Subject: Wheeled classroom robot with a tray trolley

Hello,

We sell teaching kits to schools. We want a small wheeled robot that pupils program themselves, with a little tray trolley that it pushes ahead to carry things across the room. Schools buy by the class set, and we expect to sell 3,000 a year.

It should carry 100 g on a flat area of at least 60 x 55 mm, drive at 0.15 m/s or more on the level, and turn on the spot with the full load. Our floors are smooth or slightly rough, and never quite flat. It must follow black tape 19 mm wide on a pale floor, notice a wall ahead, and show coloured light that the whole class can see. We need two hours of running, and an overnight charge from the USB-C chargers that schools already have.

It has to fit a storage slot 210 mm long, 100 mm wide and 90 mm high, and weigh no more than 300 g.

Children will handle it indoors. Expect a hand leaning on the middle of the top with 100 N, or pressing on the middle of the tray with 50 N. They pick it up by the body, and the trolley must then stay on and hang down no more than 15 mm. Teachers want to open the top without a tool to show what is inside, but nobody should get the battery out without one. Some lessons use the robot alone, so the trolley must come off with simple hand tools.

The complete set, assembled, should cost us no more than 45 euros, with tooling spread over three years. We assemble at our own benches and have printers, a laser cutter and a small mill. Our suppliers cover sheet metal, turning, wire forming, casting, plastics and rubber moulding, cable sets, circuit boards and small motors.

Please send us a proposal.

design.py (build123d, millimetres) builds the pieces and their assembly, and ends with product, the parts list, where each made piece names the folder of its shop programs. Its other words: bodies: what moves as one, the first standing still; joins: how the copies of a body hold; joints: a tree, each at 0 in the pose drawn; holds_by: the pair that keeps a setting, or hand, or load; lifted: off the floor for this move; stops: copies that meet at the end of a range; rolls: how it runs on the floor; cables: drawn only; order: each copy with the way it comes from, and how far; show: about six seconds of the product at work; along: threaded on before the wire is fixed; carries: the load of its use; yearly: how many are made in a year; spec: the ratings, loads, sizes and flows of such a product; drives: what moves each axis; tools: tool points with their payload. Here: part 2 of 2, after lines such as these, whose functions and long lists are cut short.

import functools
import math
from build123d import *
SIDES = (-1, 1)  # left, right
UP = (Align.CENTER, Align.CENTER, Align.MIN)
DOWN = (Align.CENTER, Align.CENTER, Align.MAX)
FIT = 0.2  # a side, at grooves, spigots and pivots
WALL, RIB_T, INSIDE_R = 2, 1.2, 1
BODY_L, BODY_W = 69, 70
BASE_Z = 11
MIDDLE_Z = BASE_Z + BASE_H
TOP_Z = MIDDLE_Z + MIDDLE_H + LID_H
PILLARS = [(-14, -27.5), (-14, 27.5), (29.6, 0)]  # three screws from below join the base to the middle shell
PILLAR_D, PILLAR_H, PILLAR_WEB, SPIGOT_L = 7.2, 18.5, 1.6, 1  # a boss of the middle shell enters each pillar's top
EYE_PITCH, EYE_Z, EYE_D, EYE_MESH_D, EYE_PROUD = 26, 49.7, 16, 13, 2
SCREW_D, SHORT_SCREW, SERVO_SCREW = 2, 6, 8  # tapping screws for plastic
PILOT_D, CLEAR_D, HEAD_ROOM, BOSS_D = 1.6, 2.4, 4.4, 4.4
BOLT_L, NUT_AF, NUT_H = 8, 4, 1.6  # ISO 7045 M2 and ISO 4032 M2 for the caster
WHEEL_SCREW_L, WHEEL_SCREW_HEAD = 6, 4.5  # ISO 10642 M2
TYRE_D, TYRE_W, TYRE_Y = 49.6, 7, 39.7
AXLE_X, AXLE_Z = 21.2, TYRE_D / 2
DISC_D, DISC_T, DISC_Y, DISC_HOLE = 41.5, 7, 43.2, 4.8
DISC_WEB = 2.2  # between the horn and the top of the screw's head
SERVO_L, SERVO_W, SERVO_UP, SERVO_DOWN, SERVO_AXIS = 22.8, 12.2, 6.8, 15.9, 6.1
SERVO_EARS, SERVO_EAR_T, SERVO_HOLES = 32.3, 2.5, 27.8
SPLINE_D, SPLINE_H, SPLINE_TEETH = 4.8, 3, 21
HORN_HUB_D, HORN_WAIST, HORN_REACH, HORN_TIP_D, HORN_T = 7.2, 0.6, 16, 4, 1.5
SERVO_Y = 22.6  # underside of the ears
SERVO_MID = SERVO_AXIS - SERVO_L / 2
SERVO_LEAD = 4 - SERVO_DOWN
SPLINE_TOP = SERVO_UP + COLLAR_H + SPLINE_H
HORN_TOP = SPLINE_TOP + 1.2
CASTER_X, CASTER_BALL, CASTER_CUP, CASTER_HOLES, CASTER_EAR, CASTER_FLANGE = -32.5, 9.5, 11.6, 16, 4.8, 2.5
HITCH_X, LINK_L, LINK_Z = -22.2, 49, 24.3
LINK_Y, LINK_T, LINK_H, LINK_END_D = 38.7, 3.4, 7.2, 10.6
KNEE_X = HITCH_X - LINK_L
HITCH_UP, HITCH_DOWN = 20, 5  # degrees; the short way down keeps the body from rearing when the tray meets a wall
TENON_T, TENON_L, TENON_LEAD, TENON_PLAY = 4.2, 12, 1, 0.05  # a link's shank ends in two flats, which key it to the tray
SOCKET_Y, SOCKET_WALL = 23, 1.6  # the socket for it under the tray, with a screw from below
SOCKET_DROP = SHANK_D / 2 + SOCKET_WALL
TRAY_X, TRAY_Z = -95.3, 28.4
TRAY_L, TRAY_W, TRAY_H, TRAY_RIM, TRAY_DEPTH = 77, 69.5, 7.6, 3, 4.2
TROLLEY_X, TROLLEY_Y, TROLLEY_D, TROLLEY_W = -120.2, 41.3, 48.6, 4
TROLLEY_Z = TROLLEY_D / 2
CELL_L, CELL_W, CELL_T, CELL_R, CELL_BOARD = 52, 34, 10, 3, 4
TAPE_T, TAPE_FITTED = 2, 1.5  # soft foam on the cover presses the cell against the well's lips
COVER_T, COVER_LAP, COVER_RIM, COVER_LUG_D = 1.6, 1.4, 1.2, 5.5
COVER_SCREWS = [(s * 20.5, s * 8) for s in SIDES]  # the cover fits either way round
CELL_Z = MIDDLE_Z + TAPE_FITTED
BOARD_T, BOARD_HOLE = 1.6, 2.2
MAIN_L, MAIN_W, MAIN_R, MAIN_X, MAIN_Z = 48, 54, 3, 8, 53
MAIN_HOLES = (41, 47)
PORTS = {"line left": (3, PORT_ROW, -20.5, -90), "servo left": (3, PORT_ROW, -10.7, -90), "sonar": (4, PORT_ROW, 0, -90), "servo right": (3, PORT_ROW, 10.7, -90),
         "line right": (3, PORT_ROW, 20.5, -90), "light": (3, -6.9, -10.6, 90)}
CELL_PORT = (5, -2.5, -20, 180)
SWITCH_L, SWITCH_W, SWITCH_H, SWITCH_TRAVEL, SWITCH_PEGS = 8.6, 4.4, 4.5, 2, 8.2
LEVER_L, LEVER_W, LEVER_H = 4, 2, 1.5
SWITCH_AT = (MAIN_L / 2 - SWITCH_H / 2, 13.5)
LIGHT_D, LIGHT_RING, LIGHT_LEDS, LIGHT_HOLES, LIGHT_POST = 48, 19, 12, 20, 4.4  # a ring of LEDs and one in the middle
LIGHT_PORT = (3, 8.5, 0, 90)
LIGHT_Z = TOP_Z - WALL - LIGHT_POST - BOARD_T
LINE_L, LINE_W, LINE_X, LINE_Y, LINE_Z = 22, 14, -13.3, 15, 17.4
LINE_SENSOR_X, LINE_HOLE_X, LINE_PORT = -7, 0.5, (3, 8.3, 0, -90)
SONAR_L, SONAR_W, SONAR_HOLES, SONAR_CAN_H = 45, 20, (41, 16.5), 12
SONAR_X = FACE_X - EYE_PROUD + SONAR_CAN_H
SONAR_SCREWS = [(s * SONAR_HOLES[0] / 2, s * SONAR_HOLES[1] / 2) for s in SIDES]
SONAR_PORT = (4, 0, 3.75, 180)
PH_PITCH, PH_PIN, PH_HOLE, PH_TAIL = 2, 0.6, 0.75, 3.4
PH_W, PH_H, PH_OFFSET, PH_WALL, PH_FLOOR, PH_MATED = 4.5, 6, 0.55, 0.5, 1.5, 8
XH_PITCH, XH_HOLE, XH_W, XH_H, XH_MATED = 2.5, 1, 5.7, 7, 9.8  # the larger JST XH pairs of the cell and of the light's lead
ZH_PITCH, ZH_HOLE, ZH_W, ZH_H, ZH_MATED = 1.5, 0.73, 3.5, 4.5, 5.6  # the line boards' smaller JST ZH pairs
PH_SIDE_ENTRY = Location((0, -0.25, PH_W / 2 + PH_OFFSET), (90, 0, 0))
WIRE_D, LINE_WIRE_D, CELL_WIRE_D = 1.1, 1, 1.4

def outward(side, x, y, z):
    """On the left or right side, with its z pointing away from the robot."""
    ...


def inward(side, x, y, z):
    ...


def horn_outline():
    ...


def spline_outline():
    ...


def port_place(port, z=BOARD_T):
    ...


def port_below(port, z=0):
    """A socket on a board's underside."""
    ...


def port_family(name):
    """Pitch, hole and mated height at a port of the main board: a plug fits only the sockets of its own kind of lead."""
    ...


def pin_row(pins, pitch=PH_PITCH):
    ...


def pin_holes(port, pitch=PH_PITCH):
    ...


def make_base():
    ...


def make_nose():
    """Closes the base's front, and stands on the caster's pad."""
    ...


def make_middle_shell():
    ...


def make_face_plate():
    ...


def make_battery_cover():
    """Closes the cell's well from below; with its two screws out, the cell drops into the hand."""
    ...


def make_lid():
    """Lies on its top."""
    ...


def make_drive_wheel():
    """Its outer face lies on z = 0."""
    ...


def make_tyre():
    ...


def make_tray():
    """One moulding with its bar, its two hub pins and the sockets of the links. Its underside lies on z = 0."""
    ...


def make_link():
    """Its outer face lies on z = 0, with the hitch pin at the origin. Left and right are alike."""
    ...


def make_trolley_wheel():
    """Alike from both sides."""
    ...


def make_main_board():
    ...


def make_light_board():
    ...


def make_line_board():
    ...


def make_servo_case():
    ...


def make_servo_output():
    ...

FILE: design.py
def make_servo_horn():
    with BuildPart() as horn:
        with BuildSketch(Plane.XY.offset(HORN_TOP)):
            add(horn_outline())
            with Locations(*[(0, s * (HORN_REACH - 2 - 2.5 * k)) for s in SIDES for k in range(4)]):
                Circle(0.5, mode=Mode.SUBTRACT)
        extrude(amount=-HORN_T)
        with Locations((0, 0, HORN_TOP)):
            Cylinder(HORN_HUB_D / 2, HORN_TOP - SPLINE_TOP + SPLINE_H - 0.5, align=DOWN)
            Cylinder(CLEAR_D / 2, HORN_T, align=DOWN, mode=Mode.SUBTRACT)
        with BuildSketch(Plane.XY.offset(SPLINE_TOP)):
            Polygon(*spline_outline(), align=None)
        extrude(amount=-SPLINE_H, mode=Mode.SUBTRACT)
    return horn.part


def make_caster_housing():
    """Its flange bears on z = 0; the cup closes round the ball below its middle."""
    centre = CASTER_BALL / 2 - BASE_Z
    with BuildPart() as housing:
        with BuildSketch():
            SlotCenterToCenter(CASTER_HOLES, CASTER_EAR)
            Circle(CASTER_CUP / 2)
            with GridLocations(CASTER_HOLES, 0, 2, 1):
                Circle(CLEAR_D / 2, mode=Mode.SUBTRACT)
        extrude(amount=-CASTER_FLANGE)
        Cylinder(CASTER_CUP / 2, 2.2 - centre, align=DOWN)
        chamfer(housing.edges().group_by(Axis.Z)[0], 0.8)
        with Locations((0, 0, centre)):
            Sphere(CASTER_BALL / 2 + 0.04, mode=Mode.SUBTRACT)
    return housing.part


def make_caster_ball():
    with BuildPart() as ball:
        Sphere(CASTER_BALL / 2)
    return ball.part


def make_cell():
    with BuildPart() as cell:
        with Locations((-CELL_BOARD / 2, 0)):
            Box(CELL_L - CELL_BOARD, CELL_W, CELL_T, align=UP)
        fillet(cell.edges().filter_by(Axis.X), CELL_R)
        fillet(cell.faces().sort_by(Axis.X)[0].edges(), 0.12 * CELL_T)
    return cell.part


def make_cell_protection():
    with BuildPart() as board:
        with Locations(((CELL_L - CELL_BOARD) / 2, 0, CELL_T / 2)):
            Box(CELL_BOARD, CELL_W - 1.5, 3.6)
        fillet(board.faces().sort_by(Axis.X)[-1].edges(), 0.5)
    return board.part


def make_foam_tape():
    with BuildPart() as tape:
        Box(25, 40, TAPE_T, align=UP)
    return tape.part


def make_sonar_board():
    """Its front lies on z = 0, with the crystal on it and the chips behind."""
    with BuildPart() as board:
        with BuildSketch():
            RectangleRounded(SONAR_L, SONAR_W, 1)
            with GridLocations(*SONAR_HOLES, 2, 2):
                Circle(BOARD_HOLE / 2, mode=Mode.SUBTRACT)
            with Locations(*pin_holes(SONAR_PORT)):
                Circle(PH_HOLE / 2, mode=Mode.SUBTRACT)
        extrude(amount=-BOARD_T)
        with BuildSketch():
            with Locations((0, 2.5 - SONAR_W / 2)):
                SlotOverall(10, 3.6)
        extrude(amount=3.4)
        with Locations((0, -2, -BOARD_T)):
            with GridLocations(EYE_PITCH, 0, 2, 1):
                Box(4, 8.7, 1.5, align=DOWN)
            Box(5, 4, 1.5, align=DOWN)
    return board.part


def make_sonar_can():
    with BuildPart() as can:
        Cylinder(EYE_D / 2, SONAR_CAN_H, align=UP)
        fillet(can.edges().group_by(Axis.Z)[-1], 0.4)
        with Locations((0, 0, SONAR_CAN_H)):
            Cylinder(EYE_MESH_D / 2, SONAR_CAN_H / 2, align=DOWN, mode=Mode.SUBTRACT)
    return can.part


def make_sonar_mesh():
    """The black guard in a can's mouth: fine upright wires over the transducer."""
    with BuildPart() as mesh:
        with Locations((0, 0, SONAR_CAN_H / 2)):
            Cylinder(EYE_MESH_D / 2, SONAR_CAN_H / 2 - 0.3, align=UP)
        with BuildSketch(Plane.XY.offset(SONAR_CAN_H - 0.3)):
            with GridLocations(1, 0, 12, 1):
                Rectangle(0.5, EYE_MESH_D)
            Circle(EYE_MESH_D / 2 - 0.3, mode=Mode.INTERSECT)
        extrude(amount=-0.4, mode=Mode.SUBTRACT)
    return mesh.part


def jst_socket(pins, side_entry=False, pitch=PH_PITCH, width=PH_W, height=PH_H):
    length = (pins + 1) * pitch - 0.1
    with BuildPart() as socket:
        with Locations(PH_SIDE_ENTRY if side_entry else Location()):
            with Locations((0, -PH_OFFSET)):
                Box(length, width, height, align=UP)
                with Locations((0, 0, PH_FLOOR)):
                    Box(length - 2 * PH_WALL, width - 2 * PH_WALL, height, align=UP, mode=Mode.SUBTRACT)
                    with Locations((0, width / 2)):  # keyway
                        Box(length - 4, 3 * PH_WALL, height, align=UP, mode=Mode.SUBTRACT)
            with Locations(*pin_row(pins, pitch)):
                Cylinder(PH_PIN / 2, height - 1, align=UP)
        with Locations(*pin_row(pins, pitch)):
            with Locations((0, 0, -PH_TAIL)):
                Cylinder(PH_PIN / 2, PH_TAIL + (width / 2 + PH_OFFSET if side_entry else 0), align=UP)
    return socket.part


def jst_plug(pins, pitch=PH_PITCH, width=PH_W, height=PH_H, mated=PH_MATED):
    length = (pins + 1) * pitch - 0.1
    with BuildPart() as plug:
        with Locations((0, -PH_OFFSET, PH_FLOOR)):
            Box(length - 2 * PH_WALL, width - 2 * PH_WALL, mated - PH_FLOOR, align=UP)
            chamfer(plug.edges().group_by(Axis.Z)[0], 0.3)
            with Locations((0, (width - PH_WALL) / 2, 0.5)):  # key
                Box(length - 4.2, PH_WALL, mated - PH_FLOOR - 0.5, align=UP)
        with Locations((0, -PH_OFFSET, mated)):  # grip
            Box(length, width, 1, align=DOWN)
        with Locations(*pin_row(pins, pitch)):
            Cylinder(PH_PIN / 2, height - 0.5, align=UP, mode=Mode.SUBTRACT)
            with Locations((0, 0, mated)):
                Cylinder(0.375 * pitch, 1, align=DOWN, mode=Mode.SUBTRACT)
    return plug.part


def make_cell_socket():
    return jst_socket(CELL_PORT[0], pitch=XH_PITCH, width=XH_W, height=XH_H)


def make_light_lead_socket():
    return jst_socket(LIGHT_PORT[0], pitch=XH_PITCH, width=XH_W, height=XH_H)


def make_line_socket():
    return jst_socket(LINE_PORT[0], pitch=ZH_PITCH, width=ZH_W, height=ZH_H)


def make_three_pin_socket():
    return jst_socket(3)


def make_four_pin_socket():
    return jst_socket(4)


def make_light_socket():
    return jst_socket(3, side_entry=True)


def make_sonar_socket():
    return jst_socket(4, side_entry=True)


def make_cell_plug():
    return jst_plug(CELL_PORT[0], XH_PITCH, XH_W, XH_H, XH_MATED)


def make_light_lead_plug():
    return jst_plug(LIGHT_PORT[0], XH_PITCH, XH_W, XH_H, XH_MATED)


def make_line_plug():
    return jst_plug(LINE_PORT[0], ZH_PITCH, ZH_W, ZH_H, ZH_MATED)


def make_three_pin_plug():
    return jst_plug(3)


def make_four_pin_plug():
    return jst_plug(4)


def make_switch_body():
    with BuildPart() as body:
        Box(SWITCH_L, SWITCH_H, SWITCH_W, align=UP)
        with Locations((0, -SWITCH_H / 2, SWITCH_W / 2)):
            Box(LEVER_W + SWITCH_TRAVEL, 4, LEVER_H + 0.1, mode=Mode.SUBTRACT)
        with GridLocations(SWITCH_TRAVEL, 0, 3, 1):
            Box(0.6, 0.4, 3.2, align=DOWN)
        with GridLocations(SWITCH_PEGS, 0, 2, 1):
            Box(0.3, 1.1, 3, align=DOWN)
    return body.part


def make_switch_lever():
    with BuildPart() as lever:
        with Locations((-SWITCH_TRAVEL / 2, 1.95 - SWITCH_H / 2, SWITCH_W / 2)):
            Box(LEVER_W, LEVER_L + 1.95, LEVER_H, align=(Align.CENTER, Align.MAX, Align.CENTER))
    return lever.part


def pan_screw(d, length, head_d, head_h, point):
    with BuildPart() as screw:
        Cylinder(head_d / 2, head_h, align=UP)
        fillet(screw.edges().group_by(Axis.Z)[-1], head_h / 2)
        Cylinder(d / 2, length - point, align=DOWN)
        with Locations((0, 0, -length)):
            Cone(d / 2 - point / 2, d / 2, point, align=UP)
        with Locations((0, 0, head_h)):
            with PolarLocations(0, 2, angular_range=180):
                Box(head_d / 2, d / 4, head_h / 2, align=DOWN, mode=Mode.SUBTRACT)
    return screw.part


def make_short_screw():
    return pan_screw(SCREW_D, SHORT_SCREW, 3.8, 1.6, 1.6)


def make_servo_screw():
    return pan_screw(SCREW_D, SERVO_SCREW, 3.8, 1.6, 1.6)


def make_caster_bolt():
    return pan_screw(SCREW_D, BOLT_L, 4, 1.6, 0.25)


def make_caster_nut():
    with BuildPart() as nut:
        with BuildSketch():
            RegularPolygon(NUT_AF / 2, 6, major_radius=False)
            Circle(SCREW_D / 2, mode=Mode.SUBTRACT)
        extrude(amount=NUT_H)
    return nut.part


def make_wheel_screw():
    with BuildPart() as screw:
        Cylinder(SCREW_D / 2, WHEEL_SCREW_L, align=DOWN)
        Cone(SCREW_D / 2, WHEEL_SCREW_HEAD / 2, (WHEEL_SCREW_HEAD - SCREW_D) / 2, align=DOWN)
        with BuildSketch():
            RegularPolygon(0.65, 6, major_radius=False)
        extrude(amount=-0.8, mode=Mode.SUBTRACT)
    return screw.part


# ---------------------------------------------------------------- places

SERVOS = [outward(s, AXLE_X, SERVO_Y, AXLE_Z) for s in SIDES]
MAIN = Location((MAIN_X, 0, MAIN_Z))
LIGHT = Location((0, 0, LIGHT_Z))
LINES = [Location((LINE_X, s * LINE_Y, LINE_Z)) for s in SIDES]
SONAR = Plane(origin=(SONAR_X, 0, EYE_Z), x_dir=(0, -1, 0), z_dir=(-1, 0, 0)).location
CELL = Location((MAIN_X, 0, CELL_Z), (0, 0, -90))
SWITCH = MAIN * Location((*SWITCH_AT, BOARD_T), (0, 0, 90))
SOCKETS = {name: MAIN * port_place(port) for name, port in PORTS.items()}
CELL_SOCKET = MAIN * port_place(CELL_PORT)
LINE_SOCKETS = [line * port_place(LINE_PORT) for line in LINES]
LINE_PAIRS = [SOCKETS["line left"], SOCKETS["line right"], *LINE_SOCKETS]
LIGHT_SOCKET = LIGHT * port_below(LIGHT_PORT)
SONAR_SOCKET = SONAR * port_below(SONAR_PORT, -BOARD_T)
SERVO_SOCKETS = [SOCKETS["servo left"], SOCKETS["servo right"]]

if __name__ == "__main__":
    short_screw, servo_screw, socket_3, plug_3, plug_4 = make_short_screw(), make_servo_screw(), make_three_pin_socket(), make_three_pin_plug(), make_four_pin_plug()
    servo_case, servo_output, servo_horn, drive_wheel, tyre = make_servo_case(), make_servo_output(), make_servo_horn(), make_drive_wheel(), make_tyre()
    link, trolley_wheel, line_board = make_link(), make_trolley_wheel(), make_line_board()
    assembly = Compound(children=[
        Location((0, 0, BASE_Z)) * make_base(),  # Base-1
        Location((0, 0, BASE_Z)) * make_nose(),  # Nose-1
        Location((0, 0, MIDDLE_Z)) * make_middle_shell(),  # Middle shell-1
        Location((0, 0, MIDDLE_Z)) * make_face_plate(),  # Face plate-1
        Location((0, 0, TOP_Z), (180, 0, 0)) * make_lid(),  # Lid-1
        *[place * servo_case for place in SERVOS],  # Servo case
        *[place * servo_output for place in SERVOS],  # Servo output
        *[place * servo_horn for place in SERVOS],  # Servo horn
        *[place * Pos(SERVO_MID + s * SERVO_HOLES / 2, 0, SERVO_EAR_T) * servo_screw for place in SERVOS for s in SIDES],  # Servo screw
        *[inward(s, AXLE_X, DISC_Y, AXLE_Z) * drive_wheel for s in SIDES],  # Drive wheel
        *[outward(s, AXLE_X, TYRE_Y, AXLE_Z) * tyre for s in SIDES],  # Tyre
        *[place * Pos(0, 0, HORN_TOP + DISC_WEB) * make_wheel_screw() for place in SERVOS],  # Wheel screw
        Location((CASTER_X, 0, BASE_Z), (0, 0, 90)) * make_caster_housing(),  # Caster housing-1
        Location((CASTER_X, 0, CASTER_BALL / 2)) * make_caster_ball(),  # Caster ball-1
        *[Location((CASTER_X, s * CASTER_HOLES / 2, BASE_Z - CASTER_FLANGE), (180, 0, 0)) * make_caster_bolt() for s in SIDES],  # Caster bolt
        *[Location((CASTER_X, s * CASTER_HOLES / 2, BASE_Z + WALL), (0, 0, 30)) * make_caster_nut() for s in SIDES],  # Caster nut
        *[place * line_board for place in LINES],  # Line board
        *[place * Pos(LINE_HOLE_X, 0, BOARD_T) * short_screw for place in LINES],  # Short screw
        Location((MAIN_X, CELL_BOARD / 2, MIDDLE_Z)) * make_foam_tape(),  # Foam tape-1
        CELL * make_cell(),  # Cell-1
        CELL * make_cell_protection(),  # Cell protection-1
        Location((MAIN_X, 0, MIDDLE_Z)) * make_battery_cover(),  # Battery cover-1
        *[Location((MAIN_X + x, y, MIDDLE_Z - COVER_T), (180, 0, 0)) * short_screw for x, y in COVER_SCREWS],  # Short screw
        MAIN * make_main_board(),  # Main board-1
        *[MAIN * Pos(0, 0, BOARD_T) * hole * short_screw for hole in GridLocations(*MAIN_HOLES, 2, 2)],  # Short screw
        SWITCH * make_switch_body(),  # Switch body-1
        SWITCH * make_switch_lever(),  # Switch lever-1
        SONAR * make_sonar_board(),  # Sonar board-1
        *[SONAR * Pos(s * EYE_PITCH / 2, 0, 0) * make_sonar_can() for s in SIDES],  # Sonar can
        *[SONAR * Pos(s * EYE_PITCH / 2, 0, 0) * make_sonar_mesh() for s in SIDES],  # Sonar mesh
        SONAR_SOCKET * make_sonar_socket(),  # Sonar socket-1
        *[SONAR * Location((x, y, -BOARD_T), (180, 0, 0)) * short_screw for x, y in SONAR_SCREWS],  # Short screw
        LIGHT * make_light_board(),  # Light board-1
        LIGHT_SOCKET * make_light_socket(),  # Light socket-1
        *[LIGHT * Location((0, s * LIGHT_HOLES / 2, 0), (180, 0, 0)) * short_screw for s in SIDES],  # Short screw
        CELL_SOCKET * make_cell_socket(),  # Cell socket-1
        CELL_SOCKET * make_cell_plug(),  # Cell plug-1
        *[place * make_line_socket() for place in LINE_PAIRS],  # Line socket
        *[place * make_line_plug() for place in LINE_PAIRS],  # Line plug
        SOCKETS["light"] * make_light_lead_socket(),  # Light lead socket-1
        SOCKETS["light"] * make_light_lead_plug(),  # Light lead plug-1
        *[place * socket_3 for place in SERVO_SOCKETS],  # Three-pin socket
        *[place * plug_3 for place in [*SERVO_SOCKETS, LIGHT_SOCKET * PH_SIDE_ENTRY]],  # Three-pin plug
        SOCKETS["sonar"] * make_four_pin_socket(),  # Four-pin socket-1
        *[place * plug_4 for place in (SOCKETS["sonar"], SONAR_SOCKET * PH_SIDE_ENTRY)],  # Four-pin plug
        *[Location((x, y, BASE_Z + PILLAR_H - SPIGOT_L - PILLAR_WEB), (180, 0, 0)) * short_screw for x, y in PILLARS],  # Short screw
        *[inward(s, HITCH_X, LINK_Y, LINK_Z) * link for s in SIDES],  # Link
        *[Location((KNEE_X, s * (SOCKET_Y - TENON_L / 2), LINK_Z - SOCKET_DROP), (180, 0, 0)) * short_screw for s in SIDES],  # Short screw
        Location((TRAY_X, 0, TRAY_Z)) * make_tray(),  # Tray-1
        *[outward(s, TROLLEY_X, TROLLEY_Y, TROLLEY_Z) * trolley_wheel for s in SIDES],  # Trolley wheel
    ])


# ---------------------------------------------------------------- product

def copies(name, *numbers):
    return [f"{name}-{n}" for n in numbers]


def put(names, way=None, travel=30, **more):
    return {"put": names, **({"from": way, "travel": travel} if way else {}), **more}


def at_plug(place, leaving, pitch=PH_PITCH, mated=PH_MATED):
    """Where a lead meets its plug: point, way, and the step from core to core."""
    frame = Plane(place)
    return frame.origin + frame.z_dir * (mated - 1), frame.z_dir * (1 if leaving else -1), frame.x_dir * pitch


def lead(colours, stations, d=WIRE_D):
    """The cores of one lead, side by side through stations (point, way, step from core to core)."""
    middle = (len(colours) - 1) / 2
    return [{"d": d, "finish": f"{colour} plastic",
             "through": [["body", [round(v, 2) for v in Vector(point) + Vector(step) * (k - middle)], [round(v, 3) for v in Vector(way).normalized()]] for point, way, step in stations]}
            for k, colour in enumerate(colours)]


AHEAD, BACK, LEFT, RIGHT, BELOW, ABOVE = [-1, 0, 0], [1, 0, 0], [0, -1, 0], [0, 1, 0], [0, 0, -1], [0, 0, 1]
RISER_X = MAIN_X - MAIN_L / 2 - 2.5  # the leads climb just ahead of the main board
PLUG_Z = MAIN_Z + BOARD_T + PH_MATED
FLAT = WIRE_D + 0.05  # from core to core in a flat lead


def over_the_board(port, from_x=RISER_X):
    """A lead's arch from its riser down into a socket of the front row."""
    _, x, y, _ = PORTS[port]
    pitch, _, mated = port_family(port)
    x, step = MAIN_X + x, (0, -pitch, 0)
    return [((from_x, y, PLUG_Z), ABOVE, step), (((from_x + x) / 2, y, PLUG_Z + (x - from_x) / 2), BACK, step), ((x, y, PLUG_Z), BELOW, step), at_plug(SOCKETS[port], False, pitch, mated)]


def servo_lead(side, port):
    """Turns behind the servo, runs forward between the two, and rises through the deck."""
    x, y, turn, stacked = AXLE_X + SERVO_AXIS, SERVO_Y + SERVO_LEAD, 3.35, (0, 0, side * FLAT)
    lane = side * (y - 2 * turn)
    return lead(("orange", "red", "brown"), [
        ((x - 1.5, side * y, AXLE_Z), BACK, stacked), ((x, side * y, AXLE_Z), BACK, stacked), ((x + turn, side * (y - turn), AXLE_Z), (0, -side, 0), stacked),
        ((x, lane, AXLE_Z), AHEAD, stacked), ((4, lane, AXLE_Z), AHEAD, stacked), ((-2.5, lane, AXLE_Z), AHEAD, Vector(0, -1, side).normalized() * FLAT),
        ((-9, side * 4.5, AXLE_Z), AHEAD, (0, -FLAT, 0)), ((RISER_X, side * 6.5, MIDDLE_Z), ABOVE, (0, -FLAT, 0)), *over_the_board(port)])


def line_lead(side, socket, port):
    """Runs forward under the battery cover, and rises through the deck."""
    start = at_plug(socket, True, ZH_PITCH, ZH_MATED)
    x, y, z, step, turn = start[0].X, side * LINE_Y, start[0].Z + 1, start[2], 4
    return lead(("yellow", "red", "black"), [
        start, ((x, y, z), ABOVE, step), ((x - turn, y, z + turn), AHEAD, step), ((RISER_X + turn, y, z + turn), AHEAD, step), ((RISER_X, y, z + 2 * turn), ABOVE, step),
        ((RISER_X, side * (LINE_Y + 3.5), MAIN_Z - 2), (0, side * 0.25, 1), step), *over_the_board(port)], LINE_WIRE_D)


def sonar_lead():
    start = at_plug(SONAR_SOCKET * PH_SIDE_ENTRY, True)
    return lead(("red", "white", "yellow", "black"), [start, *over_the_board("sonar", start[0].X)])


def light_lead():
    """Two loops under the light board, long enough to lay the lid aside and reach the plug."""
    start, end = at_plug(LIGHT_SOCKET * PH_SIDE_ENTRY, True), at_plug(SOCKETS["light"], False, XH_PITCH, XH_MATED)
    x, y, top, out, high, low = end[0].X, end[0].Y, end[0].Z + 1, start[0].X + 2, start[0].Z - 1, start[0].Z - 4
    return lead(("green", "red", "black"), [
        start, ((out, 0, start[0].Z), BACK, start[2]), ((out + 9, 10, high), RIGHT, (FLAT, 0, 0)), ((out - 3, 21, high), AHEAD, (0, FLAT, 0)),
        ((x + 1, 8, low), LEFT, (-FLAT, 0, 0)), ((x + 10, -3, low), BACK, (0, -FLAT, 0)), ((out, -3, low), BACK, (0, -FLAT, 0)), ((out + 7, -10, low), LEFT, (-FLAT, 0, 0)),
        ((out, -16, low + 1), AHEAD, (0, FLAT, 0)), ((x + high - top, y, high), AHEAD, (0, XH_PITCH, 0)), ((x, y, top), BELOW, (0, XH_PITCH, 0)), end])


def cell_lead():
    """Leaves the fence by its notch and climbs beside the main board."""
    top, z, step = (CELL_SOCKET * Pos(0, 0, XH_MATED)).position, CELL_Z + CELL_T / 2, (-XH_PITCH, 0, 0)
    y, riser = -CELL_L / 2, -MAIN_W / 2 - 3.5
    return lead(("red", "red", "white", "black", "black"), [
        ((top.X, y, z), LEFT, step), ((top.X, riser, z + y - riser), ABOVE, step), ((top.X, riser, top.Z), ABOVE, step),
        ((top.X, (riser + top.Y) / 2, top.Z + (top.Y - riser) / 2), RIGHT, step), (top, BELOW, step), (top - (0, 0, 1), BELOW, step)], CELL_WIRE_D)


def moulded(folder, finish, material="ABS"):
    return {"folder": folder, "material": material, "finish": finish}


def bought(name, material, finish, grams, **more):
    return {"bought": name, "material": material, "finish": finish, "grams": grams, **more}


WHITE, GREY, BLUE, LIGHT_BLUE = "#e2ddd5 plastic", "#c2bbb3 plastic", "#1477d4 plastic", "#46a8e6 plastic"
SERVO_NAME = "hobby servo micro 13 g, metal gears, turns on and on, 4.8 V 0.8 A, 0.18 N m"
CELL_NAME = "lithium polymer pouch cell 103450, 3.7 V, 1800 mAh, with 5 A protection board, 10k thermistor and five leads"
SONAR_NAME = "ultrasonic distance sensor module 45 x 20, 3.3 V 15 mA"
CASTER_NAME = "ball castor 9.5, steel ball, 11 high, flange with 2 holes"
SWITCH_NAME = "slide switch OS102011MA1Q, SPDT, side lever, 12 V 0.1 A"
MAIN_SOCKETS = ["Cell socket-1", *copies("Line socket", 1, 2), *copies("Three-pin socket", 1, 2), "Light lead socket-1", "Four-pin socket-1"]
MAIN_PLUGS = ["Cell plug-1", *copies("Line plug", 1, 2), *copies("Three-pin plug", 1, 2), "Light lead plug-1", "Four-pin plug-1"]

product = {
    "name": "Otto wheeled robot with tray trolley",
    "yearly": 3000,
    "pieces": {
        "Base": moulded("base", GREY),
        "Nose": moulded("nose", GREY),
        "Middle shell": moulded("middle_shell", BLUE),
        "Face plate": moulded("face_plate", BLUE),
        "Battery cover": moulded("battery_cover", GREY),
        "Lid": moulded("lid", WHITE),  # unpigmented, so that the lights glow through it
        "Drive wheel": moulded("drive_wheel", WHITE),
        "Tyre": {"folder": "tyre", "material": "silicone", "finish": "#7fb0cc rubber"},
        "Tray": moulded("tray", LIGHT_BLUE),
        "Link": moulded("link", LIGHT_BLUE),
        "Trolley wheel": moulded("trolley_wheel", WHITE, "acetal (POM)"),  # runs dry on its pin, and slides sideways easily in a turn
        "Main board": {"folder": "main_board", "material": "FR4", "finish": "green plastic"},
        "Light board": {"folder": "light_board", "material": "FR4", "finish": "white plastic"},
        "Line board": {"folder": "line_board", "material": "FR4", "finish": "green plastic"},
        "Servo case": bought(SERVO_NAME, "pa6, glass-filled", "black plastic", 12.7),
        "Servo output": bought(SERVO_NAME, "brass", "brass", 0.5,
                               threads=[{"male": False, "d": SCREW_D, "pitch": 0.4, "from": [0, 0, SPLINE_TOP], "to": [0, 0, SPLINE_TOP - SPLINE_H - 1]}]),
        "Servo horn": bought(SERVO_NAME, "pom", "white plastic", 0.4),
        "Caster housing": bought(CASTER_NAME, "pom", "black plastic", 1.2),
        "Caster ball": bought(CASTER_NAME, "bearing steel", "chrome", 3.5),
        "Cell": bought(CELL_NAME, "foil pouch, lithium polymer", "silver foil", 34),
        "Cell protection": bought(CELL_NAME, "circuit board under polyimide tape", "yellow tape", 0.9),
        "Foam tape": bought("soft foam tape 25 x 40 x 2, adhesive on one side", "foam", "white foam", 0.1),
        "Sonar board": bought(SONAR_NAME, "FR4", "#1c4f9c plastic", 3.8),
        "Sonar can": bought(SONAR_NAME, "aluminium", "#d6d2cc paint", 1.7),
        "Sonar mesh": bought(SONAR_NAME, "steel mesh", "#2c2c2c paint", 0.4),
        "Sonar socket": bought(SONAR_NAME, "PA6", "white plastic", 0.3),
        "Switch body": bought(SWITCH_NAME, "zinc steel", "zinc steel", 0.4),
        "Switch lever": bought(SWITCH_NAME, "pom", "black plastic", 0.04),
        "Cell socket": bought("JST XH board socket B5B-XH-A, two contacts a pole, 6 A", "PA6, tinned brass pins", "white plastic", 0.5),
        "Light lead socket": bought("JST XH board socket B3B-XH-A, 3 A", "PA6, tinned brass pins", "white plastic", 0.32),
        "Line socket": bought("JST ZH board socket B3B-ZR, 1 A", "PA6, tinned brass pins", "white plastic", 0.1),
        "Three-pin socket": bought("JST PH board socket B3B-PH-K, 2 A", "PA6, tinned brass pins", "white plastic", 0.17),
        "Four-pin socket": bought("JST PH board socket B4B-PH-K, 2 A", "PA6, tinned brass pins", "white plastic", 0.22),
        "Light socket": bought("JST PH board socket S3B-PH-K, side entry, 2 A", "PA6, tinned brass pins", "white plastic", 0.2),
        "Cell plug": bought("JST XH plug XHP-5 with crimp contacts, two a pole, 6 A", "PA6", "#efe8d2 plastic", 0.55),
        "Light lead plug": bought("JST XH plug XHP-3 with crimp contacts, 3 A", "PA6", "#efe8d2 plastic", 0.35),
        "Line plug": bought("JST ZH plug ZHR-3 with crimp contacts, 1 A", "PA6", "#efe8d2 plastic", 0.08),
        "Three-pin plug": bought("JST PH plug PHR-3 with crimp contacts, 2 A", "PA6", "#efe8d2 plastic", 0.17),
        "Four-pin plug": bought("JST PH plug PHR-4 with crimp contacts, 2 A", "PA6", "#efe8d2 plastic", 0.22),
        "Short screw": {"bought": f"TAPPING {SCREW_D}x{SHORT_SCREW}"},
        "Servo screw": {"bought": f"TAPPING {SCREW_D}x{SERVO_SCREW}"},
        "Wheel screw": {"bought": f"ISO10642 M{SCREW_D}x{WHEEL_SCREW_L}"},  # bought with a nylon locking patch, which is not drawn
        "Caster bolt": {"bought": f"ISO7045 M{SCREW_D}x{BOLT_L}"},  # bought with a nylon locking patch, which is not drawn
        "Caster nut": {"bought": f"ISO4032 M{SCREW_D}"},
    },
    "bodies": {
        "body": ["Base-1"],
        "left wheel": ["Servo output-1", "Servo horn-1", "Drive wheel-1", "Tyre-1", "Wheel screw-1"],
        "right wheel": ["Servo output-2", "Servo horn-2", "Drive wheel-2", "Tyre-2", "Wheel screw-2"],
        "caster ball": ["Caster ball-1"],
        "trolley": ["Tray-1", "Link-1", "Link-2", *copies("Short screw", 16, 17)],
        "left trolley wheel": ["Trolley wheel-1"],
        "right trolley wheel": ["Trolley wheel-2"],
        "switch lever": ["Switch lever-1"],
    },
    "joins": [
        ["Lid-1", "Middle shell-1", "snap"],
        ["Foam tape-1", "Battery cover-1", "glue"],
        *[[f"Trolley wheel-{n}", "Tray-1", "snap"] for n in (1, 2)],
        *[[f"Tyre-{n}", f"Drive wheel-{n}", "press"] for n in (1, 2)],  # stretched over the rim, with its bead in the groove; drawn unstretched
        *[[part, "Main board-1", "solder"] for part in [*MAIN_SOCKETS, "Switch body-1"]],
        *[[f"Line socket-{2 + n}", f"Line board-{n}", "solder"] for n in (1, 2)],
        ["Light socket-1", "Light board-1", "solder"],
        # The plugs are pushed in by hand and held by their friction locks
        *[[plug, socket, "press"] for plug, socket in zip([*MAIN_PLUGS, *copies("Line plug", 3, 4), "Three-pin plug-3", "Four-pin plug-2"],
                                                          [*MAIN_SOCKETS, *copies("Line socket", 3, 4), "Light socket-1", "Sonar socket-1"])],
    ],

    "joints": [
        {"name": "left drive", "type": "hinge", "on": "body", "moves": "left wheel", "at": [AXLE_X, -TYRE_Y, AXLE_Z], "axis": LEFT},
        {"name": "right drive", "type": "hinge", "on": "body", "moves": "right wheel", "at": [AXLE_X, TYRE_Y, AXLE_Z], "axis": LEFT},
        # The caster's ball turns every way; only its forward roll is listed
        {"name": "caster", "type": "hinge", "on": "body", "moves": "caster ball", "at": [CASTER_X, 0, CASTER_BALL / 2], "axis": LEFT},
        # The hitch is a free pivot: the floor under the trolley's wheels sets it, and it reaches its ends only on a step, at a wall or in the hand
        {"name": "hitch", "type": "hinge", "on": "body", "moves": "trolley", "at": [HITCH_X, 0, LINK_Z], "axis": RIGHT, "range": [-HITCH_DOWN, HITCH_UP], "lifted": True,
         "holds_by": "load"},
        {"name": "left trolley", "type": "hinge", "on": "trolley", "moves": "left trolley wheel", "at": [TROLLEY_X, -TROLLEY_Y, TROLLEY_Z], "axis": LEFT},
        {"name": "right trolley", "type": "hinge", "on": "trolley", "moves": "right trolley wheel", "at": [TROLLEY_X, TROLLEY_Y, TROLLEY_Z], "axis": LEFT},
        {"name": "power", "type": "slide", "on": "body", "moves": "switch lever", "at": [*(SWITCH * Pos(0, 0, SWITCH_W / 2)).position], "axis": RIGHT, "range": [0, SWITCH_TRAVEL]},
    ],
    "stops": [
        {"joint": "hitch", "at": -HITCH_DOWN, "between": ["Link-1", "Base-1"]},
        {"joint": "hitch", "at": HITCH_UP, "between": ["Link-1", "Base-1"]},
    ],
    # A third of the stall torque in steady use; 83 rpm unloaded, which is 0.22 m/s.
    "drives": [{"joint": joint, "by": [f"Servo case-{n}", f"Servo output-{n}"], "rated": 0.06, "peak": 0.18, "speed": 500, "brake": False}
               for n, joint in ((1, "left drive"), (2, "right drive"))],
    "rolls": {"along": AHEAD, "wheels": [["left drive", "Tyre-1"], ["right drive", "Tyre-2"], ["caster", "Caster ball-1"],
                                              ["left trolley", "Trolley wheel-1"], ["right trolley", "Trolley wheel-2"]]},
    # The trolley's rims slide sideways in a turn; with the full payload they carry 1 N at a friction of 0.2, and the tyres 1.4 N, which steer it from a friction of 0.55 on.
    "tools": [{"on": "Tray-1", "at": [TRAY_X, 0, TRAY_Z + TRAY_H - TRAY_DEPTH], "payload_kg": 0.1}],
    "carries": [{"on": ["Tray-1"], "newtons": 1}],
    # Rails
    #   VBUS   5 V, 0.3 A, from USB-C: the charger, which gives the cell 0.27 A under its thermistor's watch, and works two lamps
    #   VBAT   3.7 V, 0.8 A under way and 3.7 A as both wheels start in a burst of the radio, from the protected cell through a 4 A fuse and the reverse-polarity transistor
    #   VSYS   VBAT behind the power transistor; the switch cuts it, and with it both rails below. The controller reads its level
    #   +5V    5.1 V, 1.8 A in peaks, from the synchronous step-up, which pauses while VSYS is under 3.17 V: two servos (0.8 A each as they start; a 0.35 A
    #          self-resetting fuse each cuts off a stall) and the light board (0.2 A at full white)
    #   +3V3   3.3 V and never under 3.1 V while the step-up runs, 0.45 A in peaks, from the regulator, which VSYS turns on: radio module, buzzer, ultrasonic module and line boards
    # Leads, each to its named and keyed socket of the main board; a plug fits only the sockets of its own kind of lead
    #   left and right servo, JST PH: pulse, +5V, ground; the driver is inside each servo, and there is no brake or encoder
    #   light board, JST XH with three pins (PH at the light board): data, +5V, ground
    #   left and right line board, JST ZH: level, +3V3, ground
    #   ultrasonic module, JST PH with four pins: +3V3, trigger, echo, ground
    #   cell, JST XH with five pins: plus twice, thermistor, minus twice
    # The bought leads are longer than their ways; their spare length is not drawn
    "cables": [*servo_lead(-1, "servo left"), *servo_lead(1, "servo right"), *line_lead(-1, LINE_SOCKETS[0], "line left"), *line_lead(1, LINE_SOCKETS[1], "line right"),
               *sonar_lead(), *light_lead(), *cell_lead()],
    "order": [
        put(["Base-1"]),
        put(copies("Caster nut", 1, 2), ABOVE),
        put(["Caster housing-1", "Caster ball-1"], BELOW),
        put(copies("Caster bolt", 1, 2), BELOW),
        put(["Servo case-1", "Servo output-1", "Servo horn-1"], ABOVE, 35),
        put(copies("Servo screw", 1, 2), LEFT),
        put(["Servo case-2", "Servo output-2", "Servo horn-2"], ABOVE, 35),
        put(copies("Servo screw", 3, 4), RIGHT),
        *[step for n in (1, 2) for step in (
            {"group": f"line sensor {n}", "steps": [put([f"Line board-{n}"]), put([f"Line socket-{2 + n}"], ABOVE, 10)]},
            put([f"@line sensor {n}"], ABOVE, 40))],
        put(copies("Short screw", 1, 2), ABOVE),
        put(copies("Line plug", 3, 4), ABOVE),
        put(["Nose-1"], ABOVE, 40),
        {"group": "cover", "steps": [put(["Battery cover-1"]), put(["Foam tape-1"], ABOVE, 10)]},
        {"group": "middle", "steps": [
            put(["Middle shell-1"]),
            put(["Cell-1", "Cell protection-1"], BELOW),
            put(["@cover"], BELOW),
            put(copies("Short screw", 3, 4), BELOW)]},
        put(["@middle"], ABOVE, 30),
        put(copies("Short screw", 13, 14, 15), BELOW),
        {"group": "controller", "steps": [
            put(["Main board-1"]),
            put(MAIN_SOCKETS, ABOVE, 10),
            put(["Switch body-1", "Switch lever-1"], ABOVE, 10)]},
        put(["@controller"], path=[[BODY_L / 2 - WALL - MAIN_X - MAIN_L / 2 - LEVER_L - FIT, 0, 0], [0, 0, 25]]),
        put(copies("Short screw", 5, 6, 7, 8), ABOVE),
        {"group": "face", "steps": [
            put(["Face plate-1"]),
            put(["Sonar board-1", "Sonar socket-1", *copies("Sonar can", 1, 2), *copies("Sonar mesh", 1, 2)], BACK, 20),
            put(copies("Short screw", 9, 10), BACK, 20),
            put(["Four-pin plug-2"], ABOVE, 15)]},
        put(["@face"], ABOVE, 35),
        put(MAIN_PLUGS, ABOVE, 15),
        {"group": "light", "steps": [
            put(["Light board-1"]),
            put(["Light socket-1"], BELOW, 10),
            put(["Three-pin plug-3"], BACK, 15)]},
        {"group": "top", "steps": [
            put(["Lid-1"]),
            put(["@light"], BELOW),
            put(copies("Short screw", 11, 12), BELOW)]},
        put(["@top"], ABOVE, 20),
        *[step for n, way in ((1, LEFT), (2, RIGHT)) for step in (
            {"group": f"wheel {n}", "steps": [put([f"Drive wheel-{n}"]), put([f"Tyre-{n}"], [-v for v in way], 12)]},
            put([f"@wheel {n}"], way, 15),
            put([f"Wheel screw-{n}"], way, 15))],
        {"group": "trolley", "steps": [
            put(["Tray-1"]),
            put(["Trolley wheel-1"], LEFT, 10),
            put(["Trolley wheel-2"], RIGHT, 10)]},
        put(["@trolley"], AHEAD),
        put(["Link-1"], LEFT, 45),
        put(["Link-2"], RIGHT, 45),
        put(copies("Short screw", 16, 17), BELOW),
    ],
    "show": [
        {"move": {"power": SWITCH_TRAVEL}, "seconds": 0.4},
        {"light": True, "seconds": 0.4},
        {"move": {"roll": 220}, "seconds": 2},
        {"move": {"hitch": HITCH_UP}, "seconds": 0.8},
        {"move": {"hitch": 0}, "seconds": 0.8},
        {"move": {"roll": 0}, "seconds": 2},
    ],
    "spec": {"grams": 254, "size": [191, 90, TOP_Z], "volts": 3.7, "run_hours": 2,
             "loads": [{"on": "Lid-1", "newtons": 100, "way": BELOW, "at": [0, 0, TOP_Z]},
                       {"on": "Tray-1", "newtons": 50, "way": BELOW, "at": [TRAY_X, 0, TRAY_Z + TRAY_H - TRAY_DEPTH]}]},
}
